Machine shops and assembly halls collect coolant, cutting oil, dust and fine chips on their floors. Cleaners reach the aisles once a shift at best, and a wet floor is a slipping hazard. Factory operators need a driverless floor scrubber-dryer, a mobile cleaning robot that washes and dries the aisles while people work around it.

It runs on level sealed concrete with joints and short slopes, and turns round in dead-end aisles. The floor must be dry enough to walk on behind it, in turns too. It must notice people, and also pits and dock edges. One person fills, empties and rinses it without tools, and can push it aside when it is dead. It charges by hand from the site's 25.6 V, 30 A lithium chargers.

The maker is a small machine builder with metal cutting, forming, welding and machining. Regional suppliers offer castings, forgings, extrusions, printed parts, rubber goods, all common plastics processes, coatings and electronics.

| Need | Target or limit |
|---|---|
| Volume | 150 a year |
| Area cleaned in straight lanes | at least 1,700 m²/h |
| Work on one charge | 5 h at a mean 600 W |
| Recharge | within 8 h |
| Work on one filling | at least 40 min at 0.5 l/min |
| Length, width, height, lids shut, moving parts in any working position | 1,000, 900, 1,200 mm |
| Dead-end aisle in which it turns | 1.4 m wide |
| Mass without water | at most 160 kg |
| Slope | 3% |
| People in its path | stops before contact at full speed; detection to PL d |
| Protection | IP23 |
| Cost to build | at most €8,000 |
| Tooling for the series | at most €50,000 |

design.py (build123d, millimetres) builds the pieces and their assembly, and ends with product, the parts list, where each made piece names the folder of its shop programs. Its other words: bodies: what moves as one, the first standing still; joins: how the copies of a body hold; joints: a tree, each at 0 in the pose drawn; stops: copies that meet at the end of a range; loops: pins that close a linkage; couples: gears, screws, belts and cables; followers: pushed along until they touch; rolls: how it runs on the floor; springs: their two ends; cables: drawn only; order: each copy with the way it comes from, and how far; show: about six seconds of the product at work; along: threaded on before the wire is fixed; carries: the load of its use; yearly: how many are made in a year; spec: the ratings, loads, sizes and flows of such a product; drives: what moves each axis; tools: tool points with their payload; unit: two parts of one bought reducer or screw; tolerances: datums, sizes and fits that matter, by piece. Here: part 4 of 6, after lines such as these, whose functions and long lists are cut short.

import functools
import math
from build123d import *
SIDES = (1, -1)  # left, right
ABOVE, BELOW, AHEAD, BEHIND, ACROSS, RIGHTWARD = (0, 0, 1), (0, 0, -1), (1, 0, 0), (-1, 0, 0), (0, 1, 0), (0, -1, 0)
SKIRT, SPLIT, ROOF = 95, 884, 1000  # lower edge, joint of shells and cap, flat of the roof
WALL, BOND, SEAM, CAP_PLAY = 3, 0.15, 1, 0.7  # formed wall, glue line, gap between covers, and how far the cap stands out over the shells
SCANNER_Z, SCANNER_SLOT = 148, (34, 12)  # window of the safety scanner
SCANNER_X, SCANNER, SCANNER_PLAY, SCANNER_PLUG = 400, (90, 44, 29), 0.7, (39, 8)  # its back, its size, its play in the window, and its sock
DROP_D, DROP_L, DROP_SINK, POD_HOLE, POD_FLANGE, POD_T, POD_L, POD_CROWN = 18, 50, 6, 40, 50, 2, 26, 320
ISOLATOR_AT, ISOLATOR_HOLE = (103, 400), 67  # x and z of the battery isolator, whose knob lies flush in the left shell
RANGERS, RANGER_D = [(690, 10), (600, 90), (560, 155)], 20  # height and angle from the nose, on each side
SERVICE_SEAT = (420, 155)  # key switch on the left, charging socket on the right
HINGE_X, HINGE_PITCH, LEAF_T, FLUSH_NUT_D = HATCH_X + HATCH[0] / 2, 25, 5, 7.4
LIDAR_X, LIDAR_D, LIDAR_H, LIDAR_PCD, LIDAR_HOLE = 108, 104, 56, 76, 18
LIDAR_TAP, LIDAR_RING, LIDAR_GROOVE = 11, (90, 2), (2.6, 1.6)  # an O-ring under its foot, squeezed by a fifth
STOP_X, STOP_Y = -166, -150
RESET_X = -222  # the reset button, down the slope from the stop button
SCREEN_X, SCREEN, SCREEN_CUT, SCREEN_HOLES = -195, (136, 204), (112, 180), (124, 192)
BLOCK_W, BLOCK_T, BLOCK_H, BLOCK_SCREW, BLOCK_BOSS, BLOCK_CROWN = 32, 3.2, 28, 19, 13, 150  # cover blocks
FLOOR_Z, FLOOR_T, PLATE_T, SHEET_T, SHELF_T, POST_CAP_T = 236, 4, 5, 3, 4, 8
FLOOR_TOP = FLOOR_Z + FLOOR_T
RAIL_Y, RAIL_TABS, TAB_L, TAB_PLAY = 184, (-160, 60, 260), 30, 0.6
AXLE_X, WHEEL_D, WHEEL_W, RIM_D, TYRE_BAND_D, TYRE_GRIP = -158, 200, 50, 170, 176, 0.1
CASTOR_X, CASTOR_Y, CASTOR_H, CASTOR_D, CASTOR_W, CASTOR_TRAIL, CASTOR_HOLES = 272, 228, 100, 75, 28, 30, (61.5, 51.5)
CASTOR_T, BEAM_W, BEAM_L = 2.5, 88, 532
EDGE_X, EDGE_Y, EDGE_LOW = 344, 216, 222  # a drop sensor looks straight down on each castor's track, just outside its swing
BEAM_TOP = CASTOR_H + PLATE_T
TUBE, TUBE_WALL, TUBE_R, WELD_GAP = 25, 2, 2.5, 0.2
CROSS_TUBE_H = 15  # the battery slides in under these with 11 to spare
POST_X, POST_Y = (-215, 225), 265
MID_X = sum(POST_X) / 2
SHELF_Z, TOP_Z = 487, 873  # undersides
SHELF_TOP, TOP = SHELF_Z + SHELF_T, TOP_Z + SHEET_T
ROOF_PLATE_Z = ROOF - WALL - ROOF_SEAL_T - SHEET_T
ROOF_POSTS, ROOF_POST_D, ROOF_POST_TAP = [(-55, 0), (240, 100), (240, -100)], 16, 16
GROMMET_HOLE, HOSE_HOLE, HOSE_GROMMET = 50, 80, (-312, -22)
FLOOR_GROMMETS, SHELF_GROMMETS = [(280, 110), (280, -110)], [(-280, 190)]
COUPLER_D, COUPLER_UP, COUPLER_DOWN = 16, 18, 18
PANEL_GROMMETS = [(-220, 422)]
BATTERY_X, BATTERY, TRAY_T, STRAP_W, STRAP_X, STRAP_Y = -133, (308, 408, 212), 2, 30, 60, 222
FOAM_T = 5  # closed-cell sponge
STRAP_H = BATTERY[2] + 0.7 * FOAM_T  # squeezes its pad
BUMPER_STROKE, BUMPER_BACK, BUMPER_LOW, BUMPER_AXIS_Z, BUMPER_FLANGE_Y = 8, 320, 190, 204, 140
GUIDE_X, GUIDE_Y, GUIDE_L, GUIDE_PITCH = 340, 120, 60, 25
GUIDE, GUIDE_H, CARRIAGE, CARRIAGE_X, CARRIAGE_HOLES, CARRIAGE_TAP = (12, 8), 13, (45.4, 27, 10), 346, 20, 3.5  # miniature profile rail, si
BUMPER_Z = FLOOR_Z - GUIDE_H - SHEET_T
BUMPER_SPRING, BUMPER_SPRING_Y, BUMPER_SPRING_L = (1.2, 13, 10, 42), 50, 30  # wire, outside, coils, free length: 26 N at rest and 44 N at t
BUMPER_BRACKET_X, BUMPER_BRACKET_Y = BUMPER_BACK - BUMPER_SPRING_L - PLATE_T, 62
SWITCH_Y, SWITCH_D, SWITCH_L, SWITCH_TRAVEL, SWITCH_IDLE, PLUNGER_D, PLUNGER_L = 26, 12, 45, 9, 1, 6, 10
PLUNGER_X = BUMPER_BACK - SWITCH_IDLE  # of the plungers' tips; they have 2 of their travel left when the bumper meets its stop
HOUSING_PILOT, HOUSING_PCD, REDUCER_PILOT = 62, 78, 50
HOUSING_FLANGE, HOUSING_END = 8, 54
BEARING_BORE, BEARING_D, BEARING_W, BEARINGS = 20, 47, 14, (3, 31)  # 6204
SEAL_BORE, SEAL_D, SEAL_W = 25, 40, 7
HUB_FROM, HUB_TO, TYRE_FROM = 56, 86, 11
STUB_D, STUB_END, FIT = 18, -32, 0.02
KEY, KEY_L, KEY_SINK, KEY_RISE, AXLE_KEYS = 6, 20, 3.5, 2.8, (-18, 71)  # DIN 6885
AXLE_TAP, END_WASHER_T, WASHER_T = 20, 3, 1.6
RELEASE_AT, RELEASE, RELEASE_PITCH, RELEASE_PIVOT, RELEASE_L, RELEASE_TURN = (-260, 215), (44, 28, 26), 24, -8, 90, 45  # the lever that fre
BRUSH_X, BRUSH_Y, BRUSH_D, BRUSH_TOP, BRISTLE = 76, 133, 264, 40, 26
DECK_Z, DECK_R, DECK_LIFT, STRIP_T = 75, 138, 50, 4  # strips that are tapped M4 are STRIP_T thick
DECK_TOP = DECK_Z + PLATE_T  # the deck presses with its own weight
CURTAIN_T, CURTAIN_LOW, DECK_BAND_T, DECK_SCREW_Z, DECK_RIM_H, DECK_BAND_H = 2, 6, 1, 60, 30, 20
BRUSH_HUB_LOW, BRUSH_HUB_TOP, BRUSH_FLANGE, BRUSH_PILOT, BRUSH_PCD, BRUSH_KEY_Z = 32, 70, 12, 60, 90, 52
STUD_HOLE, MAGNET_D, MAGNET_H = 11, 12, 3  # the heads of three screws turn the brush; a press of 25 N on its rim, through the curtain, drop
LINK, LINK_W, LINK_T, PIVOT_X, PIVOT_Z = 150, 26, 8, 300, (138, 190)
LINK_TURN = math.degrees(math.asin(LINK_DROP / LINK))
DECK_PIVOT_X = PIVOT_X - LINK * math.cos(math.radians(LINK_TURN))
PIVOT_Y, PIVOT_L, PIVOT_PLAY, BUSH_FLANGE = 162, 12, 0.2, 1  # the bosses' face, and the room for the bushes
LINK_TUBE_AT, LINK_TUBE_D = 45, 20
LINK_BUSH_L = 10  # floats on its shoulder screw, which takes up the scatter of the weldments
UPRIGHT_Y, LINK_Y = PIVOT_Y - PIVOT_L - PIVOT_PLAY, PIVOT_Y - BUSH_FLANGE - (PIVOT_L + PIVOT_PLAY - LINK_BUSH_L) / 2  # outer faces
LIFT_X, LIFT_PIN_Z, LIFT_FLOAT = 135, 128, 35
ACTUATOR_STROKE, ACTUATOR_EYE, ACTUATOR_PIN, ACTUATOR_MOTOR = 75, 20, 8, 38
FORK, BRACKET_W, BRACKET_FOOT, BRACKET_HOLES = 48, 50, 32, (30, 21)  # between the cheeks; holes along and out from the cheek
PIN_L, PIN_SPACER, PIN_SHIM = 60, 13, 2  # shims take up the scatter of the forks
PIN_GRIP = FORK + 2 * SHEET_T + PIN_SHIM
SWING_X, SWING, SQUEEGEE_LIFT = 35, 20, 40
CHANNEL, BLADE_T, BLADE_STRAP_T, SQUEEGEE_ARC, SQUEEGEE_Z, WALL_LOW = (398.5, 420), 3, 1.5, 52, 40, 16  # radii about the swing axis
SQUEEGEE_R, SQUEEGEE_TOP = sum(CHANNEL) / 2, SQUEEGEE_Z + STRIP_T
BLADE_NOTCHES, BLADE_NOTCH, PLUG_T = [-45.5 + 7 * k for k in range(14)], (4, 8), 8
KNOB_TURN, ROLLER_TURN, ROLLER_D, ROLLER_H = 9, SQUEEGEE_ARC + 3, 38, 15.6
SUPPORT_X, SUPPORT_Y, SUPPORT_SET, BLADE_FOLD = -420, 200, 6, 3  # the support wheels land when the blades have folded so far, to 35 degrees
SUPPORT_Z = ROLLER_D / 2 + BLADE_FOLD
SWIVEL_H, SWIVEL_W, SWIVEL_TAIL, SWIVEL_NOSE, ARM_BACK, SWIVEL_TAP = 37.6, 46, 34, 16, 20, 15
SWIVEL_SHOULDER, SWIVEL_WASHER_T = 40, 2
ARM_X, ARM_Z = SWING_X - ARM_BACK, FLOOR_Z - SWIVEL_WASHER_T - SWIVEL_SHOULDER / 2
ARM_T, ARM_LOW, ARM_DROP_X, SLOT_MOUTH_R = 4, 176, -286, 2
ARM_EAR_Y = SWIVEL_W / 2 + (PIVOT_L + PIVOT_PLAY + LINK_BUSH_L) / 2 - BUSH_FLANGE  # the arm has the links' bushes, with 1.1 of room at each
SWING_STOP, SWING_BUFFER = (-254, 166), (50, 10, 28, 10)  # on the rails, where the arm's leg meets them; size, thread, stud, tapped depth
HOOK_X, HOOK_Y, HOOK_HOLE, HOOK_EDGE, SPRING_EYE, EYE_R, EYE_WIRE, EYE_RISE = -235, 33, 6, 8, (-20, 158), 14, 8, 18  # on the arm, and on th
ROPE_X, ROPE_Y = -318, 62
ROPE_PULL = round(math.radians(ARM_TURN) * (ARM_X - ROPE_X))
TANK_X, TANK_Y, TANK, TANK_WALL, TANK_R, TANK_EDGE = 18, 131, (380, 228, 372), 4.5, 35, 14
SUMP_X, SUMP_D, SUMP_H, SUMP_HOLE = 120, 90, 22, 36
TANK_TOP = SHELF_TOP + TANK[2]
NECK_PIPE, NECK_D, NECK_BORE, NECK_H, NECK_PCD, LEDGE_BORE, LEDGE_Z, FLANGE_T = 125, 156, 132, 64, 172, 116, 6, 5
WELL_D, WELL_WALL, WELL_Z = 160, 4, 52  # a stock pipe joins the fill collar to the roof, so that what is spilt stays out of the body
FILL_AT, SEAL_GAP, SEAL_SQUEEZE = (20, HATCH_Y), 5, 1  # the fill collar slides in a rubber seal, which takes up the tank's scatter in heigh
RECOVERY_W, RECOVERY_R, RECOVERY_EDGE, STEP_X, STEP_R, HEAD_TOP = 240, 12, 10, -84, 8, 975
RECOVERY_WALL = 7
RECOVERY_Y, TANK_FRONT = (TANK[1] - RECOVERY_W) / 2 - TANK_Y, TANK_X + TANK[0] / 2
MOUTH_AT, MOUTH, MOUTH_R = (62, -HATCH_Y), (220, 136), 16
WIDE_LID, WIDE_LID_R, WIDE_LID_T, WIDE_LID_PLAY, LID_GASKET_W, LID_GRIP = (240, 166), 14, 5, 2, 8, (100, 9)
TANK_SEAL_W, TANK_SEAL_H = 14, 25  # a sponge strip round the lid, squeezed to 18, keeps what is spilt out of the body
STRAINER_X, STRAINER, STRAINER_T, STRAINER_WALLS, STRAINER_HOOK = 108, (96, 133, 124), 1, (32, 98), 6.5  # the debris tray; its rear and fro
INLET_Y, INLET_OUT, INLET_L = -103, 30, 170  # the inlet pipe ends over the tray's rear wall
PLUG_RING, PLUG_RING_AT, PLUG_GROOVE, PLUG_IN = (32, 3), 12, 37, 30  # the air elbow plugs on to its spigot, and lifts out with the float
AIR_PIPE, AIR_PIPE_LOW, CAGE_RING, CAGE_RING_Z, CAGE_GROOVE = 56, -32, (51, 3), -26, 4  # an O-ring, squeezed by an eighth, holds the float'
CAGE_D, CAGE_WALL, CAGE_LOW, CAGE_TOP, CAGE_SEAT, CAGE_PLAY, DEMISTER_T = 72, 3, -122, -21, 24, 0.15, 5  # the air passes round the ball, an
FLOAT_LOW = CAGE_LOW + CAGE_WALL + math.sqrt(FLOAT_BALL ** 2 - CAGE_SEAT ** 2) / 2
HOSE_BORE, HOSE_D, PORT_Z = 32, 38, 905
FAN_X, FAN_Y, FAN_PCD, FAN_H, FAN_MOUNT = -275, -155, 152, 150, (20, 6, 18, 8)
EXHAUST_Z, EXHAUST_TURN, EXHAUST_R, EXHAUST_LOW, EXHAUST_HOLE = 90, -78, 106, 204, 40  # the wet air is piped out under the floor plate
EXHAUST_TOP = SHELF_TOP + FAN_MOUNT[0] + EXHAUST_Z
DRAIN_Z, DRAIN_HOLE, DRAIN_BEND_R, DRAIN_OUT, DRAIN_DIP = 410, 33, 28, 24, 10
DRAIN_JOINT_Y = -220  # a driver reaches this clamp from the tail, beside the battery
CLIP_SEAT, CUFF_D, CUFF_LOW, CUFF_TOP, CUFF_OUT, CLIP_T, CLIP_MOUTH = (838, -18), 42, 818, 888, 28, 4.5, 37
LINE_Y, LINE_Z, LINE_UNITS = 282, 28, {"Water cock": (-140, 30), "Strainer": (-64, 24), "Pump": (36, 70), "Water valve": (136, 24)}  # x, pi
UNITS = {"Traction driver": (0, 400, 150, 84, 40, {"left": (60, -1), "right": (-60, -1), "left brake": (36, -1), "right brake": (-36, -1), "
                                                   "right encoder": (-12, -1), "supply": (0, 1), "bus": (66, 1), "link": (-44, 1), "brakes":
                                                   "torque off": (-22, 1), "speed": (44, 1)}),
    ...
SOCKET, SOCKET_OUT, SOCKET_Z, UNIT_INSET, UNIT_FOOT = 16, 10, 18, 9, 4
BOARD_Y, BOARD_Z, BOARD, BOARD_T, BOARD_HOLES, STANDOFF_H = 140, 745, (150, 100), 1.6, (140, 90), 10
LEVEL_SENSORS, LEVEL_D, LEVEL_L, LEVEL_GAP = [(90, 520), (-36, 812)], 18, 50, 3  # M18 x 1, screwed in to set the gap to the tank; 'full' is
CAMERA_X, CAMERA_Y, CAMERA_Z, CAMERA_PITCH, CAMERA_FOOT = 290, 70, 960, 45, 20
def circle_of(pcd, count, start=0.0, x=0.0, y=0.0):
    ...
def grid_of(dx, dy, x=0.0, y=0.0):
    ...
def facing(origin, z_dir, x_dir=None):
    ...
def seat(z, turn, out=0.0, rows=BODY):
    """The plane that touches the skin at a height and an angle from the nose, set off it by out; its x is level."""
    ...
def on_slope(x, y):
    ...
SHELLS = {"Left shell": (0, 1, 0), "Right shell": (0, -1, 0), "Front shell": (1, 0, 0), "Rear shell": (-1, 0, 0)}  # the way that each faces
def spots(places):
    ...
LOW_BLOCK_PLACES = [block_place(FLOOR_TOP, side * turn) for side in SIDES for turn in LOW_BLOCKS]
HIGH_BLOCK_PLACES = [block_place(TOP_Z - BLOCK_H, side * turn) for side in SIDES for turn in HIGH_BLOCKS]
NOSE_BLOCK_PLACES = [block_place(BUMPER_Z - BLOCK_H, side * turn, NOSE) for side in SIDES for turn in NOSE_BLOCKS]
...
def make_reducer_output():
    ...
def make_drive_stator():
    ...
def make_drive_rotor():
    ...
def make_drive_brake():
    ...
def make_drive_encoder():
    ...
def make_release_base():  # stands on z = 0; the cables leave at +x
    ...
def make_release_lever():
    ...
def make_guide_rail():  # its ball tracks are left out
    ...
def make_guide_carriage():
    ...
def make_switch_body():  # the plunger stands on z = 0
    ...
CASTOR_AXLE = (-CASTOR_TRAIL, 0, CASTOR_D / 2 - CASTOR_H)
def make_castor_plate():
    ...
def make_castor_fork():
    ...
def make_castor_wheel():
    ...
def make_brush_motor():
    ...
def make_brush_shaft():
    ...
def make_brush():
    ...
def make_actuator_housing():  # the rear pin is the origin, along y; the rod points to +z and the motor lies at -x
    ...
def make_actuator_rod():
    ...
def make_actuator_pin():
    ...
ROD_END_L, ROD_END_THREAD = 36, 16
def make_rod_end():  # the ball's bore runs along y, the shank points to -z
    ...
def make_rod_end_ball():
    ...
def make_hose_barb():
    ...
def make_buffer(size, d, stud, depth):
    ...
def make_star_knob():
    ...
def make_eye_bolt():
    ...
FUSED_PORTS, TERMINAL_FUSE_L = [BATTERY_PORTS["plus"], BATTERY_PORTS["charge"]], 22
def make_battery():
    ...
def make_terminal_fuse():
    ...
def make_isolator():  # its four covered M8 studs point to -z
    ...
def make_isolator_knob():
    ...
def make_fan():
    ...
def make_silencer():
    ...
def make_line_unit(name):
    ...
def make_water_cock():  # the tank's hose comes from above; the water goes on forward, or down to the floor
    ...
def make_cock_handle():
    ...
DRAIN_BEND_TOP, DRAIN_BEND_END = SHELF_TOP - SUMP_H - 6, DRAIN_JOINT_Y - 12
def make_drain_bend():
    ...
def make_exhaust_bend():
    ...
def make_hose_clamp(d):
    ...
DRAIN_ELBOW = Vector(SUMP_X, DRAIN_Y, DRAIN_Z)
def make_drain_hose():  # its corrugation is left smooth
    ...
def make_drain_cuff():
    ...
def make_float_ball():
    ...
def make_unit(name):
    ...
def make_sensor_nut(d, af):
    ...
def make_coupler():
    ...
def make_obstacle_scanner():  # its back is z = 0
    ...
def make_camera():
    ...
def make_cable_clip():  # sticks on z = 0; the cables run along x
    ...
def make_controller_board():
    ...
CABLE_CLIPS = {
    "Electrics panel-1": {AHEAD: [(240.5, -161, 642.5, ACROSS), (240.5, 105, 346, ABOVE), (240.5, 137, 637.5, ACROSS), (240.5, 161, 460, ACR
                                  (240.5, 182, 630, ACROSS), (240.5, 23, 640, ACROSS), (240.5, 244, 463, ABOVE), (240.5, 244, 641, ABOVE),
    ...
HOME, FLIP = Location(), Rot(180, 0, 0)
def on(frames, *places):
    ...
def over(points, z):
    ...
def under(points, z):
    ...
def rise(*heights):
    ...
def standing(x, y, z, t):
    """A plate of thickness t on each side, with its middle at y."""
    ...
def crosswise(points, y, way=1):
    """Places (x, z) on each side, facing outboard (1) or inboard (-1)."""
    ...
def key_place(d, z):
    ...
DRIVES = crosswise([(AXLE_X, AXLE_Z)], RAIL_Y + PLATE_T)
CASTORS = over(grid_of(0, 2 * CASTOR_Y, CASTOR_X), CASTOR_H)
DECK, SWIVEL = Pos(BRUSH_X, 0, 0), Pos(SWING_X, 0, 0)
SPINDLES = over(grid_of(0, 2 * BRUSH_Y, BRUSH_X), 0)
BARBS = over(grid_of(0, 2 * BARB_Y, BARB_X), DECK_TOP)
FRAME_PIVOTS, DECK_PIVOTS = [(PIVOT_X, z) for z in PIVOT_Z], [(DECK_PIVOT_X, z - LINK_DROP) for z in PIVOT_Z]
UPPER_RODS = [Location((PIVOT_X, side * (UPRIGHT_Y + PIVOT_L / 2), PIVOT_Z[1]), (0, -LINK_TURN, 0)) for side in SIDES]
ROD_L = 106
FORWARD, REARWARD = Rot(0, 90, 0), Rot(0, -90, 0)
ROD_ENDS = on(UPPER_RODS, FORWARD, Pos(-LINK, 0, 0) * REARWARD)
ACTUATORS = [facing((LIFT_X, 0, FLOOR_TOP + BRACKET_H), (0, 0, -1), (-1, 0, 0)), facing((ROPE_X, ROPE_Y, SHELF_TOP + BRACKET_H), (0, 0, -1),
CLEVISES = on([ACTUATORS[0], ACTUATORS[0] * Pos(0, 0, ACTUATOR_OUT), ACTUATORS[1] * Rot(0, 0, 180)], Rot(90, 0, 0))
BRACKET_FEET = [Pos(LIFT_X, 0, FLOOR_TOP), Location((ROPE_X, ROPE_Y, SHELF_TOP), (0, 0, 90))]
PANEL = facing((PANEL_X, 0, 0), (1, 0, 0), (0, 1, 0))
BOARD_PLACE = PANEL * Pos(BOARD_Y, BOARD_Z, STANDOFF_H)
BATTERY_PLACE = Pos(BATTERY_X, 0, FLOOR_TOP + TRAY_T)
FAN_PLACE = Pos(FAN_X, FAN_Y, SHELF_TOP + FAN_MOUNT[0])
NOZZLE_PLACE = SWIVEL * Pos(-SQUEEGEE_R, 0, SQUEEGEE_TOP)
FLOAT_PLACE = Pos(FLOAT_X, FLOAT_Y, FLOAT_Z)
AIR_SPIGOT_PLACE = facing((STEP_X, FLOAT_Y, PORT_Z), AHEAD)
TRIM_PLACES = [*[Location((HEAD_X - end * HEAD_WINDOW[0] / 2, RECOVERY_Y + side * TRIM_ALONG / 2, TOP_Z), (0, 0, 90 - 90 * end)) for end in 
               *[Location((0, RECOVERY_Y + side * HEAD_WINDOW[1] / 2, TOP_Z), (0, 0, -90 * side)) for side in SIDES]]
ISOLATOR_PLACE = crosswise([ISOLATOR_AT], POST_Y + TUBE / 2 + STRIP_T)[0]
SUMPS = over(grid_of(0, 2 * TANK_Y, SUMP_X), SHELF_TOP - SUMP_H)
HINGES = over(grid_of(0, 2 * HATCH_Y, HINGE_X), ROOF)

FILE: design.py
SCREEN_PLACE, STOP_PLACE, RESET_PLACE = on_slope(SCREEN_X, 0), on_slope(STOP_X, STOP_Y), on_slope(RESET_X, STOP_Y)
KEY_PLACE, CHARGE_PLACE = [seat(SERVICE_SEAT[0], side * SERVICE_SEAT[1]).location for side in SIDES]
RANGER_PLACES = [seat(z, side * turn).location for side in SIDES for z, turn in RANGERS]
NUT_RING, CURVE = 6, 0.4  # ring nuts bear on the hollow side of the shells
PLUG_TURN = SQUEEGEE_ARC - 0.6
BUMPER_BRACKET = facing((BUMPER_BRACKET_X, 0, 0), AHEAD, ACROSS)
BUMPER_FLANGE = facing((BUMPER_BACK, 0, 0), AHEAD, ACROSS)
SWITCH_PLACES = on([facing((PLUNGER_X - PLUNGER_L, 0, 0), AHEAD, ACROSS)], *over(BUMPER_SWITCHES, 0))
RELEASE_PLACE = crosswise([RELEASE_AT], RAIL_Y, -1)[1]
SUPPORTS = [(SWING_X + SUPPORT_X, SUPPORT_Z)]
EXHAUST_PLACE = Location((*EXHAUST_AT, EXHAUST_TOP), (0, 0, EXHAUST_TURN))

PLACES = {
    # chassis
    "Floor plate": rise(FLOOR_Z),
    "Rail": standing(0, RAIL_Y + PLATE_T / 2, 0, PLATE_T),
    "Castor beam": [Pos(CASTOR_X, 0, CASTOR_H)],
    "Pivot boss": [place for pair in zip(crosswise(FRAME_PIVOTS[:1], PIVOT_Y), crosswise(FRAME_PIVOTS[1:], UPRIGHT_Y + PIVOT_L)) for place in pair],
    "Post": over(POSTS, FLOOR_TOP),
    "Post cap": over(POSTS, TOP_Z - POST_CAP_T),
    "Side tube": [facing((MID_X, side * POST_Y, SHELF_Z - TUBE / 2), (1, 0, 0), (0, 0, 1)) for side in SIDES],
    "Cross tube": [facing((x, 0, SHELF_Z - CROSS_TUBE_H / 2), (0, 1, 0), (0, 0, 1)) for x in (*POST_X, MID_X)],
    "Isolator plate": standing(ISOLATOR_AT[0], POST_Y + (TUBE + STRIP_T) / 2, ISOLATOR_AT[1], STRIP_T)[:1],
    "Tank shelf": rise(SHELF_Z),
    "Tank rib": [facing((x, y + SHELF_T / 2, SHELF_TOP), RIGHTWARD, AHEAD) for x, y in TANK_RIBS],
    "Shelf grommet": over(SHELF_GROMMETS, SHELF_Z),
    "Hose grommet": over([HOSE_GROMMET], SHELF_Z),
    "Shelf screw": over(SHELF_BOLTS, SHELF_TOP),
    "Shelf nut": under(SHELF_BOLTS, SHELF_Z - TUBE),
    "Top plate": rise(TOP_Z),
    "Top plate screw, thread lock": over(POSTS, TOP),
    "Clinch nut": under(COLLAR_SCREWS + CAMERA_SCREWS, TOP_Z),
    "Roof post": over(ROOF_POSTS, TOP),
    "Roof post screw, thread lock": under(ROOF_POSTS, TOP_Z),
    "Floor grommet": over(FLOOR_GROMMETS, FLOOR_Z),
    "Grommet": on([PANEL], *over(PANEL_GROMMETS, 0)),
    "Edge trim": TRIM_PLACES,
    "Coupler": over(COUPLERS, TOP),
    "Coupler nut": under(COUPLERS, TOP_Z),
    # bumper
    "Bumper bracket": [BUMPER_BRACKET],
    "Bumper stop": on([BUMPER_FLANGE], Pos(0, BUMPER_AXIS_Z, -BUMPER_STROKE) * FLIP),
    "Guide rail": under(grid_of(0, 2 * GUIDE_Y, GUIDE_X), FLOOR_Z),
    "Guide carriage": under(grid_of(0, 2 * GUIDE_Y, CARRIAGE_X), FLOOR_Z),
    "Guide screw, thread lock": over(GUIDE_SCREWS, FLOOR_TOP),
    "Bumper plate": [HOME],
    "Carriage screw, thread lock": under(CARRIAGE_SCREWS, BUMPER_Z),
    "Bumper clinch nut": over(spots(NOSE_BLOCK_PLACES), BUMPER_Z + SHEET_T),
    "Scanner clinch nut": over(SCANNER_SCREWS, BUMPER_Z + SHEET_T),
    "Scanner bracket": under([(SCANNER_X, 0)], BUMPER_Z),
    "Scanner bracket screw, nylon patch": under(SCANNER_SCREWS, BUMPER_Z - SHEET_T),
    "Obstacle scanner": [facing((SCANNER_X, 0, SCANNER_Z), AHEAD, ACROSS)],
    "Scanner screw, nylon patch": [facing((SCANNER_X - SHEET_T, y, SCANNER_Z), BEHIND) for _, y in SCANNER_SCREWS],
    "Bumper spring": on([BUMPER_BRACKET], *over(BUMPER_PINS, PLATE_T)),
    "Bumper pin": on([BUMPER_FLANGE], *under(BUMPER_PINS, 0)),
    "Bumper pin nut": on([BUMPER_FLANGE], *over(BUMPER_PINS, SHEET_T)),
    "Bumper switch": SWITCH_PLACES,
    "Bumper switch plunger": SWITCH_PLACES,
    "Bumper switch nut": on([BUMPER_BRACKET], *under(BUMPER_SWITCHES, 0)),
    # wheel drives and castors
    **{name: DRIVES for name in ("Reducer housing", "Reducer output", "Drive stator", "Drive rotor", "Drive brake", "Drive encoder",
                                 "Bearing housing", "Axle", "Wheel hub", "Tyre band", "Tyre")},
    "Bearing inner ring": on(DRIVES, *rise(*BEARINGS)),
    "Bearing outer ring": on(DRIVES, *rise(*BEARINGS)),
    "Bearing spacer": on(DRIVES, *rise(BEARINGS[0] + BEARING_W)),
    "Bore circlip": on(DRIVES, *under([(0, 0)], BEARINGS[0])),
    "Shaft circlip": on(DRIVES, *under([(0, 0)], BEARINGS[0])),
    "Shaft seal": on(DRIVES, *rise(HOUSING_END - SEAL_W)),
    "Axle key": on(DRIVES, *map(key_place, (STUB_D, BEARING_BORE), AXLE_KEYS)),
    "Housing screw, thread lock": on(DRIVES, *over(circle_of(HOUSING_PCD, 4, 45), HOUSING_FLANGE)),
    "Wheel washer": on(DRIVES, *rise(HUB_TO)),
    "Wheel screw, thread lock": on(DRIVES, *rise(HUB_TO + END_WASHER_T)),
    "Release base": [RELEASE_PLACE],
    "Release lever": [RELEASE_PLACE],
    "Release screw, thread lock": crosswise(RELEASE_SCREWS, RAIL_Y + PLATE_T)[2:],
    "Castor plate": CASTORS,
    "Castor fork": CASTORS,
    "Castor wheel": on(CASTORS, Location(CASTOR_AXLE, (90, 0, 0))),
    "Castor bolt": under(CASTOR_BOLTS, CASTOR_H - CASTOR_T),
    "Castor nut": over(CASTOR_BOLTS, BEAM_TOP),
    # brush deck
    "Deck plate": on([DECK], *rise(DECK_Z)),
    **{name: [DECK] for name in ("Deck rim", "Splash curtain", "Curtain band")},
    "Curtain screw, thread lock": on([DECK], *deck_screws(DECK_R + CURTAIN_T + DECK_BAND_T)),
    "Deck upright": standing(round(DECK_PIVOT_X), UPRIGHT_Y - PLATE_T / 2, DECK_TOP, PLATE_T),
    "Lift lug": standing(LIFT_X, (FORK + SHEET_T) / 2, DECK_TOP, SHEET_T),
    "Brush motor": on(SPINDLES, *rise(DECK_TOP)),
    "Brush motor screw, thread lock": on([DECK], *under(GEARBOX_SCREWS, DECK_Z)),
    **{name: SPINDLES for name in ("Brush shaft", "Brush hub", "Brush")},
    "Brush key": on(SPINDLES, key_place(STUB_D, BRUSH_KEY_Z)),
    "Brush washer": on(SPINDLES, *under([(0, 0)], BRUSH_HUB_LOW)),
    "Brush screw, thread lock": on(SPINDLES, *under([(0, 0)], BRUSH_HUB_LOW - END_WASHER_T)),
    "Drive screw, thread lock": on(SPINDLES, *under(circle_of(BRUSH_PCD, 3), BRUSH_TOP)),
    "Brush magnet": on(SPINDLES, *over(circle_of(BRUSH_PCD, 3, 60), BRUSH_TOP)),
    "Hose barb": BARBS,
    # deck lift
    "Lower link": on(standing(PIVOT_X, LINK_Y - LINK_T / 2, PIVOT_Z[0], LINK_T), Rot(0, 0, LINK_TURN)),
    "Link tube": [Location((PIVOT_X, 0, PIVOT_Z[0]), (0, -LINK_TURN, 0)) * Location((-LINK_TUBE_AT, 0, 0), (90, 0, 0))],
    "Link bush": crosswise([FRAME_PIVOTS[0], DECK_PIVOTS[0]], LINK_Y),
    "Frame pivot screw, thread lock": crosswise(FRAME_PIVOTS[:1], PIVOT_Y, -1),
    "Deck pivot screw": crosswise(DECK_PIVOTS[:1], UPRIGHT_Y),
    "Deck pivot nut, thread lock": crosswise(DECK_PIVOTS[:1], UPRIGHT_Y - PLATE_T, -1),
    "Rod end": ROD_ENDS,
    "Rod end ball": ROD_ENDS,
    "Rod lock nut": on(ROD_ENDS, *under([(0, 0)], -ROD_END_L)),
    "Upper rod": on(UPPER_RODS, Pos((ROD_L - LINK) / 2, 0, 0) * FORWARD),
    "Frame rod bolt, thread lock": crosswise(FRAME_PIVOTS[1:], UPRIGHT_Y, -1),
    "Deck rod bolt": crosswise(DECK_PIVOTS[1:], UPRIGHT_Y - PLATE_T, -1),
    "Deck rod nut": crosswise(DECK_PIVOTS[1:], UPRIGHT_Y + PIVOT_L),
    # both actuators: the deck's first
    "Actuator housing": ACTUATORS,
    "Actuator rod": [ACTUATORS[0], ACTUATORS[1] * Pos(0, 0, ROPE_PULL - DECK_LIFT)],
    "Actuator bracket": on(BRACKET_FEET, *[Rot(0, 0, turn) * Pos(0, FORK / 2, 0) for turn in (0, 180)]),
    "Bracket bolt": over(DECK_BRACKET_BOLTS, FLOOR_TOP + SHEET_T) + over(ROPE_BRACKET_BOLTS, SHELF_TOP + SHEET_T),
    "Bracket nut": under(DECK_BRACKET_BOLTS, FLOOR_Z) + under(ROPE_BRACKET_BOLTS, SHELF_Z),
    "Actuator pin": on(CLEVISES, *rise(FORK / 2 + SHEET_T)),
    "Pin shim": on(CLEVISES, *under([(0, 0)], -FORK / 2 - SHEET_T)),
    "Pin clip": on(CLEVISES, *under([(0, 0)], FORK / 2 + SHEET_T - PIN_GRIP)),
    "Pin spacer": on(CLEVISES, *[turn * Pos(0, 0, (FORK + ACTUATOR_EYE) / 4 - PIN_SPACER / 2) for turn in (HOME, FLIP)]),
    # squeegee
    "Swivel block": [Pos(SWING_X, 0, ARM_Z)],
    "Swivel bush": on([Pos(SWING_X, 0, ARM_Z)], *[turn * Pos(0, 0, SWIVEL_H / 2) for turn in (HOME, FLIP)]),
    "Swivel washer": under([(SWING_X, 0)], FLOOR_Z),
    "Swivel screw": under([(SWING_X, 0)], FLOOR_Z - SWIVEL_WASHER_T),
    "Swivel nut, thread lock": [Location((SWING_X, 0, FLOOR_TOP), (0, 0, 30))],
    "Swing buffer": crosswise([SWING_STOP], RAIL_Y, -1),
    "Swing buffer nut": crosswise([SWING_STOP], RAIL_Y + PLATE_T),
    "Arm bush": crosswise([(ARM_X, ARM_Z)], ARM_EAR_Y),
    "Arm pivot screw, thread lock": crosswise([(ARM_X, ARM_Z)], SWIVEL_W / 2),
    **{name: [SWIVEL] for name in ("Squeegee arm", "Front wall", "Rear wall", "Front blade", "Rear blade", "Front strap", "Rear strap")},
    "Squeegee plate": on([SWIVEL], *rise(SQUEEGEE_Z)),
    "Arm web": standing(SWING_X, 0, 0, ARM_T)[:1],
    "Trail spring": [facing(start, end - start) for start, end in map(spring_ends, SIDES)],
    "Spring eye": crosswise([SPRING_EYE], RAIL_Y, -1),
    "Spring eye nut": crosswise([SPRING_EYE], RAIL_Y + PLATE_T),
    "Support bracket": standing(SWING_X, SUPPORT_Y + STRIP_T / 2, 0, STRIP_T),
    "Support wheel": crosswise(SUPPORTS, SUPPORT_Y - 0.2, -1),
    "Support screw": crosswise(SUPPORTS, SUPPORT_Y, -1),
    "Support nut": crosswise(SUPPORTS, SUPPORT_Y + STRIP_T),
    "Blade screw, nylon patch": on([SWIVEL], *blade_screws(FRONT_BLADE_R - BLADE_STRAP_T, -1), *blade_screws(REAR_BLADE_R + BLADE_T + BLADE_STRAP_T)),
    "Channel plug": on([SWIVEL], *[Rot(0, 0, -side * PLUG_TURN) * Location((-SQUEEGEE_R, PLUG_T / 2, SQUEEGEE_Z / 2 + 1), (90, 0, 0)) for side in SIDES]),
    "Weld nut": on([SWIVEL], *under(KNOBS, SQUEEGEE_Z)),
    "Star knob": on([SWIVEL], *over(KNOBS, SQUEEGEE_TOP + ARM_T)),
    "Guard roller": on([SWIVEL], *under(ROLLERS, SQUEEGEE_Z - 16 + ROLLER_H)),
    "Roller screw": on([SWIVEL], *under(ROLLERS, SQUEEGEE_Z)),
    "Roller nut": on([SWIVEL], *over(ROLLERS, SQUEEGEE_TOP)),
    "Suction nozzle": [NOZZLE_PLACE],
    "Nozzle screw, nylon patch": on([SWIVEL], *over(NOZZLE_SCREWS, SQUEEGEE_TOP + FLANGE_T)),
    "Eye bolt": [Pos(ROPE_X, ROPE_Y, SQUEEGEE_TOP + ARM_T)],
    "Eye bolt nut": under([(ROPE_X, ROPE_Y)], SQUEEGEE_TOP),
    # battery
    "Battery tray": [Pos(BATTERY_X, 0, FLOOR_TOP)],
    "Battery": [BATTERY_PLACE],
    **{name: [BATTERY_PLACE * facing(at, AHEAD, ACROSS)] for name, at in zip(("Battery fuse", "Charge fuse"), FUSED_PORTS)},
    "Battery pad": on([BATTERY_PLACE], *over(grid_of(2 * STRAP_X, 0), STRAP_H - FOAM_T)),
    "Battery strap": on([BATTERY_PLACE], *over(grid_of(2 * STRAP_X, 0), 0)),
    "Strap nut": under(STRAP_SCREWS, FLOOR_Z),
    "Strap screw, nylon patch": over(STRAP_SCREWS, FLOOR_TOP + 2 * TRAY_T),
    "Battery isolator": [ISOLATOR_PLACE],
    "Battery isolator knob": [ISOLATOR_PLACE],
    "Isolator screw, nylon patch": on([ISOLATOR_PLACE], *over(ISOLATOR_SCREWS, UNIT_FOOT)),
    # water and air
    "Clean tank": [Pos(TANK_X, TANK_Y, SHELF_TOP)],
    "Recovery tank": [Pos(TANK_X, -TANK_Y, SHELF_TOP)],
    "Outlet spigot": SUMPS[:1],
    "Drain spigot": SUMPS[1:],
    "Air spigot": [AIR_SPIGOT_PLACE],
    "Inlet pipe": [facing((STEP_X - INLET_OUT, INLET_Y, PORT_Z), AHEAD)],
    "Neck seal": over([FILL_AT], TANK_TOP),
    "Fill collar": over([FILL_AT], TOP),
    "Collar screw, nylon patch": over(COLLAR_SCREWS, TOP + FLANGE_T),
    "Debris basket": over([FILL_AT], TOP + LEDGE_Z),
    "Tank lid": over([FILL_AT], TOP + NECK_H),
    "Well": over([FILL_AT], TOP + WELL_Z),
    "Well gasket": over([FILL_AT], ROOF_PLATE_Z - FOAM_T),
    "Debris tray": [Pos(STRAINER_X, MOUTH_AT[1], HEAD_TOP)],
    "Lid gasket": over([MOUTH_AT], HEAD_TOP),
    "Recovery lid": over([MOUTH_AT], HEAD_TOP + FOAM_T),
    "Lid grip": [facing((MOUTH_AT[0], MOUTH_AT[1] + WIDE_LID_T / 2, HEAD_TOP + FOAM_T + WIDE_LID_T), RIGHTWARD, AHEAD)],
    "Mouth seal": over([MOUTH_AT], ROOF_PLATE_Z - TANK_SEAL_H),
    "Demister": [FLOAT_PLACE],
    "Cage ring": on([FLOAT_PLACE], *rise(CAGE_RING_Z)),
    "Elbow ring": on([AIR_SPIGOT_PLACE], *rise(RECOVERY_WALL + PLUG_RING_AT)),
    "Float cage": [FLOAT_PLACE],
    "Float ball": on([FLOAT_PLACE], *rise(FLOAT_LOW)),
    "Air elbow": [FLOAT_PLACE],
    "Suction fan": [FAN_PLACE],
    "Fan mount": over(FAN_FEET, SHELF_TOP),
    "Fan mount nut": under(FAN_FEET, SHELF_Z),
    "Fan screw, nylon patch": over(FAN_FEET, SHELF_TOP + FAN_MOUNT[0] + SHEET_T),
    "Exhaust bend": [EXHAUST_PLACE],
    "Exhaust clamp": on([EXHAUST_PLACE], facing((-DRAIN_BEND_R - 6, 0, 0), AHEAD, ABOVE), facing((0, 0, -DRAIN_BEND_R - 10), BELOW, RIGHTWARD)),
    "Exhaust pipe": over([EXHAUST_AT], EXHAUST_LOW),
    "Exhaust grommet": over([EXHAUST_AT], FLOOR_Z),
    "Silencer": under([EXHAUST_AT], EXHAUST_LOW + 24),
    "Water cock handle": [Pos(LINE_UNITS["Water cock"][0], LINE_Y, FLOOR_TOP)],
    **{name: [Pos(x, LINE_Y, FLOOR_TOP)] for name, (x, _) in LINE_UNITS.items()},
    "Water unit screw, nylon patch": under(LINE_SCREWS, FLOOR_Z),
    "Drain bend": [Pos(SUMP_X, -TANK_Y, DRAIN_Z)],
    "Hose clamp": [Pos(SUMP_X, -TANK_Y, DRAIN_BEND_TOP - 10), facing((SUMP_X, DRAIN_JOINT_Y, DRAIN_Z), ACROSS, ABOVE)],
    "Drain hose clamp": [facing(DRAIN_ELBOW + DRAIN_CORNER + DRAIN_WAY * 30, DRAIN_WAY, DRAIN_WAY.cross(Vector(RIGHTWARD)))],
    "Drain elbow": [Pos(DRAIN_ELBOW)],
    "Drain hose": [HOME],
    "Drain cuff": [Pos(CUFF_AT.X, CUFF_AT.Y, CUFF_LOW)],
    "Hose clip": [Pos(CUFF_AT)],
    # electrics
    "Electrics panel": [PANEL],
    "Panel screw": on([PANEL], *over(PANEL_BOLTS, SHEET_T)),
    "Panel nut": on([PANEL], *under(PANEL_BOLTS, -TUBE)),
    **{name: on([PANEL], Pos(y, z, SHEET_T)) for name, (y, z, *_) in UNITS.items()},
    "Panel clinch nut": on([PANEL], *under(UNIT_SCREWS, 0)),
    "Unit screw, nylon patch": on([PANEL], *over(UNIT_SCREWS, SHEET_T + UNIT_FOOT)),
    "Standoff": on([BOARD_PLACE], *over(BOARD_SCREWS, -STANDOFF_H)),
    "Controller board": [BOARD_PLACE],
    "Board screw": on([BOARD_PLACE], *over(BOARD_SCREWS, BOARD_T)),
    "Level sensor": [facing((TANK_FRONT + LEVEL_GAP, y, z), AHEAD, ACROSS) for y, z in LEVEL_SENSORS],
    "Level sensor nut": on([PANEL], *over(LEVEL_SENSORS, SHEET_T)),
    "Drop pod": POD_PLACES,
    "Drop sensor": on(POD_PLACES, POD_AXIS * Pos(0, 0, -DROP_SINK)),
    "Castor drop sensor": over(EDGE_SENSORS, EDGE_LOW),
    "Drop sensor nut": over(EDGE_SENSORS, FLOOR_TOP) + under(EDGE_SENSORS, FLOOR_Z),
    "Camera bracket": [Pos(CAMERA_X, CAMERA_Y, TOP)],
    "Camera bracket screw": over(CAMERA_SCREWS, TOP + SHEET_T),
    "Camera": [facing((CAMERA_X, CAMERA_Y, CAMERA_Z), (1, 0, 0), (0, 1, 0))],
    "Camera screw": [facing((CAMERA_X - SHEET_T, y, CAMERA_Z), (-1, 0, 0)) for _, y in CAMERA_SCREWS],
    "Cable clip": [facing(at, way, along) for faces in CABLE_CLIPS.values() for way, clips in faces.items() for *at, along in clips],
    # covers and what they carry
    **{name: [HOME] for name in (*SHELLS, "Nose cover", "Cap", "Cap window", "Band")},
    "Cover block": STANDING_BLOCKS + HIGH_BLOCK_PLACES + NOSE_BLOCK_PLACES,
    "Tail block": TAIL_BLOCK_PLACES,
    "Cover insert": on(STANDING_BLOCKS, FLIP) + on(HANGING_BLOCKS, *rise(BLOCK_H)),
    "Cover screw, nylon patch": under(spots(LOW_BLOCK_PLACES), FLOOR_Z) + over(spots(HANGING_BLOCKS), TOP),
    "Nose screw, nylon patch": under(spots(NOSE_BLOCK_PLACES), BUMPER_Z - BLOCK_H),
    "Port plug": [PORT_PLACE],
    "Cover spacer": over(spots([FRONT_BLOCK_PLACE]), FLOOR_TOP),

    "Cover spacer screw, nylon patch": under(spots([FRONT_BLOCK_PLACE]), FLOOR_Z),
    "Ultrasonic sensor": RANGER_PLACES,
    "Ultrasonic sensor nut": on(RANGER_PLACES, *under([(0, 0)], -WALL - CURVE)),
    **{name: [KEY_PLACE] for name in ("Key switch head", "Key switch key", "Key switch contacts")},
    "Key switch nut": on([KEY_PLACE], *under([(0, 0)], -WALL - CURVE)),
    "Charging socket": [CHARGE_PLACE],
    "Charging socket cap": [CHARGE_PLACE],
    "Charging socket nut": on([CHARGE_PLACE], *under([(0, 0)], -WALL - CURVE)),
    "Roof plate": rise(ROOF_PLATE_Z),
    "Roof seal": rise(ROOF_PLATE_Z + SHEET_T),
    "Roof washer": over(ROOF_POSTS, ROOF),
    "Roof screw, nylon patch": over(ROOF_POSTS, ROOF + WASHER_T),
    "Hatch": over(HATCHES, ROOF - SHEET_T),
    "Hinge fixed leaf": HINGES,
    "Hinge moving leaf": HINGES,
    "Fixed leaf screw": over(FIXED_LEAF_SCREWS, ROOF + LEAF_T),
    "Fixed leaf nut": under(FIXED_LEAF_SCREWS, ROOF_PLATE_Z),
    "Moving leaf screw": over(MOVING_LEAF_SCREWS, ROOF + LEAF_T),
    "Hatch nut": over(MOVING_LEAF_SCREWS, ROOF - SHEET_T),
    "Lidar": [Pos(LIDAR_X, 0, ROOF)],
    "Lidar ring": [Pos(LIDAR_X, 0, ROOF + LIDAR_GROOVE[1] / 2)],
    "Lidar screw": under(LIDAR_SCREWS, ROOF_PLATE_Z),
    "Console plate": on([SCREEN_PLACE], *rise(-WALL - SHEET_T)),
    "Touch screen": [SCREEN_PLACE],
    "Screen gasket": [SCREEN_PLACE],
    "Screen nut": on([SCREEN_PLACE], *under(grid_of(*SCREEN_HOLES), -WALL - SHEET_T)),
    **{name: [STOP_PLACE] for name in ("Stop button body", "Stop button head", "Stop button contacts")},
    "Stop button nut": on([STOP_PLACE], *under([(0, 0)], -WALL - SHEET_T)),
    **{name: [RESET_PLACE] for name in ("Reset button body", "Reset button head", "Reset button contacts")},
    "Reset button nut": on([RESET_PLACE], *under([(0, 0)], -WALL - SHEET_T)),
}

SCREWS = {name: size for size, names in {
    ("ISO4762", 3, 6): ["Board screw", "Carriage screw, thread lock"],
    ("ISO4762", 4, 10): ["Unit screw, nylon patch", "Collar screw, nylon patch", "Nozzle screw, nylon patch", "Water unit screw, nylon patch", "Camera bracket screw", "Camera screw",
                         "Scanner bracket screw, nylon patch", "Scanner screw, nylon patch", "Isolator screw, nylon patch"],
    ("ISO7380", 4, 8): ["Curtain screw, thread lock"],
    ("ISO7380", 4, 10): ["Blade screw, nylon patch", "Guide screw, thread lock"],
    ("ISO7380", 4, 16): ["Lidar screw"],
    ("ISO10642", 4, 8): ["Moving leaf screw"],
    ("ISO10642", 4, 20): ["Fixed leaf screw"],
    ("ISO4762", 5, 10): ["Cover screw, nylon patch"],
    ("ISO4762", 5, 16): ["Release screw, thread lock"],
    ("ISO4762", 5, 35): ["Nose screw, nylon patch"],
    ("ISO4762", 5, 40): ["Shelf screw", "Panel screw", "Cover spacer screw, nylon patch"],
    ("ISO4762", 6, 10): ["Fan screw, nylon patch", "Drive screw, thread lock"],
    ("ISO4762", 6, 12): ["Top plate screw, thread lock", "Roof post screw, thread lock"],
    ("ISO4762", 6, 14): ["Brush motor screw, thread lock"],
    ("ISO4762", 6, 16): ["Wheel screw, thread lock", "Brush screw, thread lock", "Bracket bolt", "Strap screw, nylon patch"],
    ("ISO7380", 6, 20): ["Roof screw, nylon patch"],
    ("ISO4762", 6, 25): ["Housing screw, thread lock"],
    ("ISO4762", 8, 20): ["Castor bolt"],
    ("ISO4762", 8, 30): ["Frame rod bolt, thread lock", "Deck rod bolt"]}.items() for name in names}
LOCK_NUTS = {"Fixed leaf nut": 4, "Screen nut": 4, "Shelf nut": 5, "Panel nut": 5, "Bracket nut": 6, "Swing buffer nut": 10, "Roller nut": 6, "Eye bolt nut": 6,
             "Fan mount nut": 6, "Castor nut": 8, "Deck rod nut": 8, "Bumper pin nut": 6, "Spring eye nut": 6, "Support nut": 6}
PIVOT_SCREW = (10, PIVOT_L + PIVOT_PLAY, 8, 13, 16, 7)  # ISO 7379: shoulder, its length, thread, its length, head, its height
SWIVEL_SCREW = (12, SWIVEL_SHOULDER, 10, 16, 18, 9)
ROLLER_SCREW = (8, 16, 6, 11, 13, 5.5)
BUMPER_PIN = (8, BUMPER_SPRING_L + PLATE_T, 6, 11, 13, 5.5)


def placed(name, piece):
    return [place * piece for place in PLACES[name]]


def screws(name):
    return placed(name, make_screw(*SCREWS[name]))


def nuts(name):
    return placed(name, make_nut(LOCK_NUTS[name]))


if __name__ == "__main__":
    assembly = Compound(children=[
        *placed("Floor plate", make_floor_plate()),  # Floor plate
        *placed("Rail", make_rail()),  # Rail
        *placed("Castor beam", make_castor_beam()),  # Castor beam
        *placed("Pivot boss", make_pivot_boss()),  # Pivot boss
        *placed("Post", make_post()),  # Post
        *placed("Post cap", make_post_cap()),  # Post cap
        *placed("Side tube", make_side_tube()),  # Side tube
        *placed("Cross tube", make_cross_tube()),  # Cross tube
        *placed("Isolator plate", make_isolator_plate()),  # Isolator plate
        *placed("Tank shelf", make_tank_shelf()),  # Tank shelf
        *placed("Tank rib", make_tank_rib()),  # Tank rib
        *placed("Shelf grommet", make_grommet(GROMMET_HOLE, SHELF_T)),  # Shelf grommet
        *placed("Hose grommet", make_grommet(HOSE_HOLE, SHELF_T)),  # Hose grommet
        *screws("Shelf screw"),  # Shelf screw
        *nuts("Shelf nut"),  # Shelf nut
        *placed("Top plate", make_top_plate()),  # Top plate
        *screws("Top plate screw, thread lock"),  # Top plate screw, thread lock
        *placed("Clinch nut", make_flanged(4, 5.4, 0.9, 7.9, 2)),  # Clinch nut
        *placed("Roof post", make_roof_post()),  # Roof post
        *screws("Roof post screw, thread lock"),  # Roof post screw, thread lock
        *placed("Floor grommet", make_grommet(GROMMET_HOLE, FLOOR_T)),  # Floor grommet
        *placed("Grommet", make_grommet(GROMMET_HOLE, SHEET_T)),  # Grommet
        *placed("Edge trim", make_edge_trim()),  # Edge trim
        *placed("Coupler", make_coupler()),  # Coupler
        *placed("Coupler nut", make_sensor_nut(COUPLER_D, 19)),  # Coupler nut
        *placed("Bumper bracket", make_bumper_bracket()),  # Bumper bracket
        *placed("Bumper stop", make_pivot_boss()),  # Bumper stop
        *placed("Guide rail", make_guide_rail()),  # Guide rail
        *placed("Guide carriage", make_guide_carriage()),  # Guide carriage
        *screws("Guide screw, thread lock"),  # Guide screw, thread lock
        *placed("Bumper plate", make_bumper_plate()),  # Bumper plate
        *screws("Carriage screw, thread lock"),  # Carriage screw, thread lock
        *placed("Bumper clinch nut", make_flanged(5, 6.4, 0.9, 8.7, 2)),  # Bumper clinch nut
        *placed("Scanner clinch nut", make_flanged(4, 5.4, 0.9, 7.9, 2)),  # Scanner clinch nut
        *placed("Scanner bracket", make_scanner_bracket()),  # Scanner bracket
        *screws("Scanner bracket screw, nylon patch"),  # Scanner bracket screw, nylon patch
        *placed("Obstacle scanner", make_obstacle_scanner()),  # Obstacle scanner
        *screws("Scanner screw, nylon patch"),  # Scanner screw, nylon patch
        *placed("Bumper spring", make_bumper_spring()),  # Bumper spring
        *placed("Bumper pin", make_shoulder_screw(*BUMPER_PIN)),  # Bumper pin
        *nuts("Bumper pin nut"),  # Bumper pin nut
        *placed("Bumper switch", make_switch_body()),  # Bumper switch
        *placed("Bumper switch plunger", make_round(PLUNGER_D, -SWITCH_TRAVEL, PLUNGER_L)),  # Bumper switch plunger
        *placed("Bumper switch nut", make_sensor_nut(SWITCH_D, 17)),  # Bumper switch nut
        *placed("Reducer housing", make_reducer_housing()),  # Reducer housing
        *placed("Reducer output", make_reducer_output()),  # Reducer output
        *placed("Drive stator", make_drive_stator()),  # Drive stator
        *placed("Drive rotor", make_drive_rotor()),  # Drive rotor
        *placed("Drive brake", make_drive_brake()),  # Drive brake
        *placed("Drive encoder", make_drive_encoder()),  # Drive encoder
        *placed("Bearing housing", make_bearing_housing()),  # Bearing housing
        *placed("Axle", make_axle()),  # Axle
        *placed("Wheel hub", make_wheel_hub()),  # Wheel hub
        *placed("Tyre band", make_ring(RIM_D, TYRE_BAND_D, TYRE_FROM, TYRE_FROM + WHEEL_W)),  # Tyre band
        *placed("Tyre", make_tyre()),  # Tyre
        *placed("Bearing inner ring", make_ring(BEARING_BORE, 28.64, 0, BEARING_W)),  # Bearing inner ring
        *placed("Bearing outer ring", make_ring(29.24, BEARING_D, 0, BEARING_W)),  # Bearing outer ring
        *placed("Bearing spacer", make_bearing_spacer()),  # Bearing spacer
        *placed("Bore circlip", make_internal_circlip_ring()),  # Bore circlip
        *placed("Shaft circlip", make_external_circlip_ring()),  # Shaft circlip
        *placed("Shaft seal", make_ring(SEAL_BORE, SEAL_D, 0, SEAL_W)),  # Shaft seal
        *placed("Axle key", make_key()),  # Axle key
        *screws("Housing screw, thread lock"),  # Housing screw, thread lock
        *placed("Wheel washer", make_ring(6.4, 25, 0, END_WASHER_T)),  # Wheel washer
        *screws("Wheel screw, thread lock"),  # Wheel screw, thread lock
        *placed("Release base", make_release_base()),  # Release base
        *placed("Release lever", make_release_lever()),  # Release lever
        *screws("Release screw, thread lock"),  # Release screw, thread lock
        *placed("Castor plate", make_castor_plate()),  # Castor plate
        *placed("Castor fork", make_castor_fork()),  # Castor fork
        *placed("Castor wheel", make_castor_wheel()),  # Castor wheel
        *screws("Castor bolt"),  # Castor bolt
        *nuts("Castor nut"),  # Castor nut
        *placed("Deck plate", make_deck_plate()),  # Deck plate
        *placed("Deck rim", make_deck_rim()),  # Deck rim
        *placed("Splash curtain", make_splash_curtain()),  # Splash curtain
        *placed("Curtain band", make_curtain_band()),  # Curtain band
        *screws("Curtain screw, thread lock"),  # Curtain screw, thread lock
        *placed("Deck upright", make_deck_upright()),  # Deck upright
        *placed("Lift lug", make_lift_lug()),  # Lift lug
        *placed("Brush motor", make_brush_motor()),  # Brush motor
        *screws("Brush motor screw, thread lock"),  # Brush motor screw, thread lock
        *placed("Brush shaft", make_brush_shaft()),  # Brush shaft
        *placed("Brush hub", make_brush_hub()),  # Brush hub
        *placed("Brush", make_brush()),  # Brush
        *placed("Brush key", make_key()),  # Brush key
        *placed("Brush washer", make_ring(6.4, 25, 0, END_WASHER_T)),  # Brush washer
        *screws("Brush screw, thread lock"),  # Brush screw, thread lock
        *screws("Drive screw, thread lock"),  # Drive screw, thread lock
        *placed("Brush magnet", make_round(MAGNET_D, 0, MAGNET_H)),  # Brush magnet
        *placed("Hose barb", make_hose_barb()),  # Hose barb
        *placed("Lower link", make_lower_link()),  # Lower link
        *placed("Link tube", make_link_tube()),  # Link tube
        *placed("Link bush", make_bush(10, LINK_BUSH_L)),  # Link bush
        *placed("Frame pivot screw, thread lock", make_shoulder_screw(*PIVOT_SCREW)),  # Frame pivot screw, thread lock
        *placed("Deck pivot screw", make_shoulder_screw(*PIVOT_SCREW)),  # Deck pivot screw
        *placed("Deck pivot nut, thread lock", make_nut(8, locking=False)),  # Deck pivot nut, thread lock
        *placed("Rod end", make_rod_end()),  # Rod end
        *placed("Rod end ball", make_rod_end_ball()),  # Rod end ball
        *placed("Rod lock nut", make_nut(8, locking=False, thin=True)),  # Rod lock nut
        *placed("Upper rod", make_round(8, -ROD_L, 0)),  # Upper rod
        *screws("Frame rod bolt, thread lock"),  # Frame rod bolt, thread lock
        *screws("Deck rod bolt"),  # Deck rod bolt
        *nuts("Deck rod nut"),  # Deck rod nut
        *placed("Actuator housing", make_actuator_housing()),  # Actuator housing
        *placed("Actuator rod", make_actuator_rod()),  # Actuator rod
        *placed("Actuator bracket", make_actuator_bracket()),  # Actuator bracket
        *screws("Bracket bolt"),  # Bracket bolt
        *nuts("Bracket nut"),  # Bracket nut
        *placed("Actuator pin", make_actuator_pin()),  # Actuator pin
        *placed("Pin shim", make_ring(ACTUATOR_PIN, 14, 0, PIN_SHIM)),  # Pin shim
        *placed("Pin clip", make_pin_clip()),  # Pin clip
        *placed("Pin spacer", make_ring(ACTUATOR_PIN + 0.2, 14, 0, PIN_SPACER)),  # Pin spacer
        *placed("Swivel block", make_swivel_block()),  # Swivel block
        *placed("Swivel bush", make_bush(12, PIVOT_L)),  # Swivel bush
        *placed("Swivel screw", make_shoulder_screw(*SWIVEL_SCREW)),  # Swivel screw
        *placed("Swivel washer", make_ring(10.2, 24, 0, SWIVEL_WASHER_T)),  # Swivel washer
        *placed("Swivel nut, thread lock", make_nut(10, locking=False)),  # Swivel nut, thread lock
        *placed("Swing buffer", make_buffer(*SWING_BUFFER)),  # Swing buffer
        *nuts("Swing buffer nut"),  # Swing buffer nut
        *placed("Arm bush", make_bush(10, LINK_BUSH_L)),  # Arm bush
        *placed("Arm pivot screw, thread lock", make_shoulder_screw(*PIVOT_SCREW)),  # Arm pivot screw, thread lock
        *placed("Squeegee arm", make_squeegee_arm()),  # Squeegee arm
        *placed("Arm web", make_arm_web()),  # Arm web
        *placed("Trail spring", make_trail_spring()),  # Trail spring
        *placed("Spring eye", make_eye_bolt()),  # Spring eye
        *nuts("Spring eye nut"),  # Spring eye nut
        *placed("Front wall", make_front_wall()),  # Front wall
        *placed("Rear wall", make_rear_wall()),  # Rear wall
        *placed("Front blade", make_front_blade()),  # Front blade
        *placed("Rear blade", make_rear_blade()),  # Rear blade
        *placed("Front strap", make_front_strap()),  # Front strap
        *placed("Rear strap", make_rear_strap()),  # Rear strap
        *placed("Squeegee plate", make_squeegee_plate()),  # Squeegee plate
        *screws("Blade screw, nylon patch"),  # Blade screw, nylon patch
        *placed("Channel plug", make_channel_plug()),  # Channel plug
        *placed("Weld nut", make_nut(6, locking=False)),  # Weld nut
        *placed("Star knob", make_star_knob()),  # Star knob
        *placed("Guard roller", make_guard_roller()),  # Guard roller
        *placed("Roller screw", make_shoulder_screw(*ROLLER_SCREW)),  # Roller screw
        *nuts("Roller nut"),  # Roller nut
        *placed("Support bracket", make_support_bracket()),  # Support bracket
        *placed("Support wheel", make_guard_roller()),  # Support wheel
        *placed("Support screw", make_shoulder_screw(*ROLLER_SCREW)),  # Support screw
        *nuts("Support nut"),  # Support nut
        *placed("Suction nozzle", make_suction_nozzle()),  # Suction nozzle
        *screws("Nozzle screw, nylon patch"),  # Nozzle screw, nylon patch
        *placed("Eye bolt", make_eye_bolt()),  # Eye bolt
        *nuts("Eye bolt nut"),  # Eye bolt nut
        *placed("Battery tray", make_battery_tray()),  # Battery tray
        *placed("Battery", make_battery()),  # Battery
        *placed("Battery fuse", make_terminal_fuse()),  # Battery fuse
        *placed("Charge fuse", make_terminal_fuse()),  # Charge fuse
        *placed("Battery pad", make_battery_pad()),  # Battery pad
        *placed("Battery strap", make_battery_strap()),  # Battery strap
        *placed("Strap nut", make_nut(6, locking=False)),  # Strap nut
        *screws("Strap screw, nylon patch"),  # Strap screw, nylon patch
        *placed("Battery isolator", make_isolator()),  # Battery isolator
        *placed("Battery isolator knob", make_isolator_knob()),  # Battery isolator knob
        *screws("Isolator screw, nylon patch"),  # Isolator screw, nylon patch
        *placed("Clean tank", make_clean_tank()),  # Clean tank
        *placed("Recovery tank", make_recovery_tank()),  # Recovery tank
        *placed("Outlet spigot", make_outlet_spigot()),  # Outlet spigot
        *placed("Drain spigot", make_drain_spigot()),  # Drain spigot
        *placed("Air spigot", make_air_spigot()),  # Air spigot
        *placed("Neck seal", make_tank_seal(NECK_PIPE)),  # Neck seal
        *placed("Fill collar", make_fill_collar()),  # Fill collar
        *placed("Inlet pipe", make_inlet_pipe()),  # Inlet pipe
        *screws("Collar screw, nylon patch"),  # Collar screw, nylon patch
        *placed("Debris basket", make_debris_basket()),  # Debris basket
        *placed("Lid gasket", make_lid_gasket()),  # Lid gasket
        *placed("Recovery lid", make_recovery_lid()),  # Recovery lid
        *placed("Lid grip", make_lid_grip()),  # Lid grip
        *placed("Debris tray", make_debris_tray()),  # Debris tray
        *placed("Mouth seal", make_mouth_seal()),  # Mouth seal
        *placed("Tank lid", make_tank_lid()),  # Tank lid
        *placed("Well", make_well()),  # Well
        *placed("Well gasket", make_well_gasket()),  # Well gasket
        *placed("Float cage", make_float_cage()),  # Float cage
        *placed("Float ball", make_float_ball()),  # Float ball
        *placed("Cage ring", make_o_ring(*CAGE_RING)),  # Cage ring
        *placed("Demister", make_ring(CAGE_D, CAGE_D + 2 * DEMISTER_T, CAGE_LOW, CAGE_SHOULDER)),  # Demister
        *placed("Air elbow", make_air_elbow()),  # Air elbow
        *placed("Elbow ring", make_o_ring(*PLUG_RING)),  # Elbow ring
        *placed("Suction fan", make_fan()),  # Suction fan
        *placed("Fan mount", make_buffer(*FAN_MOUNT)),  # Fan mount
        *nuts("Fan mount nut"),  # Fan mount nut
        *screws("Fan screw, nylon patch"),  # Fan screw, nylon patch
        *placed("Exhaust bend", make_exhaust_bend()),  # Exhaust bend
        *placed("Exhaust clamp", make_hose_clamp(HOSE_BORE + 8)),  # Exhaust clamp
        *placed("Exhaust pipe", make_exhaust_pipe()),  # Exhaust pipe
        *placed("Exhaust grommet", make_grommet(EXHAUST_HOLE, FLOOR_T, 1)),  # Exhaust grommet
        *placed("Silencer", make_silencer()),  # Silencer
        *placed("Water cock", make_water_cock()),  # Water cock
        *placed("Water cock handle", make_cock_handle()),  # Water cock handle
        *placed("Strainer", make_line_unit("Strainer")),  # Strainer
        *placed("Pump", make_line_unit("Pump")),  # Pump
        *placed("Water valve", make_line_unit("Water valve")),  # Water valve
        *screws("Water unit screw, nylon patch"),  # Water unit screw, nylon patch
        *placed("Drain bend", make_drain_bend()),  # Drain bend
        *placed("Hose clamp", make_hose_clamp(HOSE_BORE + 8)),  # Hose clamp
        *placed("Drain hose clamp", make_hose_clamp(HOSE_D)),  # Drain hose clamp
        *placed("Drain elbow", make_drain_elbow()),  # Drain elbow
        *placed("Drain hose", make_drain_hose()),  # Drain hose
        *placed("Drain cuff", make_drain_cuff()),  # Drain cuff
        *placed("Hose clip", make_hose_clip()),  # Hose clip
        *placed("Electrics panel", make_electrics_panel()),  # Electrics panel
        *screws("Panel screw"),  # Panel screw
        *nuts("Panel nut"),  # Panel nut
        *placed("Traction driver", make_unit("Traction driver")),  # Traction driver
        *placed("Brush driver", make_unit("Brush driver")),  # Brush driver
        *placed("Fan driver", make_unit("Fan driver")),  # Fan driver
        *placed("Main fuse", make_unit("Main fuse")),  # Main fuse
        *placed("Contactor", make_unit("Contactor")),  # Contactor
        *placed("Distribution block", make_unit("Distribution block")),  # Distribution block
        *placed("Safety relay", make_unit("Safety relay")),  # Safety relay
        *placed("Converter", make_unit("Converter")),  # Converter
        *placed("Computer", make_unit("Computer")),  # Computer
        *placed("Panel clinch nut", make_flanged(4, 5.4, 0.9, 7.9, 2)),  # Panel clinch nut
        *screws("Unit screw, nylon patch"),  # Unit screw, nylon patch
        *placed("Standoff", make_ring(3, 4.2, 0, STANDOFF_H)),  # Standoff
        *placed("Controller board", make_controller_board()),  # Controller board
        *screws("Board screw"),  # Board screw
        *placed("Level sensor", make_round(LEVEL_D, 0, LEVEL_L)),  # Level sensor
        *placed("Level sensor nut", make_sensor_nut(LEVEL_D, 24)),  # Level sensor nut
        *placed("Drop pod", make_drop_pod()),  # Drop pod
        *placed("Drop sensor", make_round(DROP_D, -DROP_L, 0)),  # Drop sensor
        *placed("Castor drop sensor", make_round(DROP_D, 0, DROP_L)),  # Castor drop sensor
        *placed("Drop sensor nut", make_sensor_nut(DROP_D, 24)),  # Drop sensor nut
        *placed("Camera bracket", make_camera_bracket()),  # Camera bracket
        *screws("Camera bracket screw"),  # Camera bracket screw
        *placed("Camera", make_camera()),  # Camera
        *screws("Camera screw"),  # Camera screw
        *placed("Cable clip", make_cable_clip()),  # Cable clip
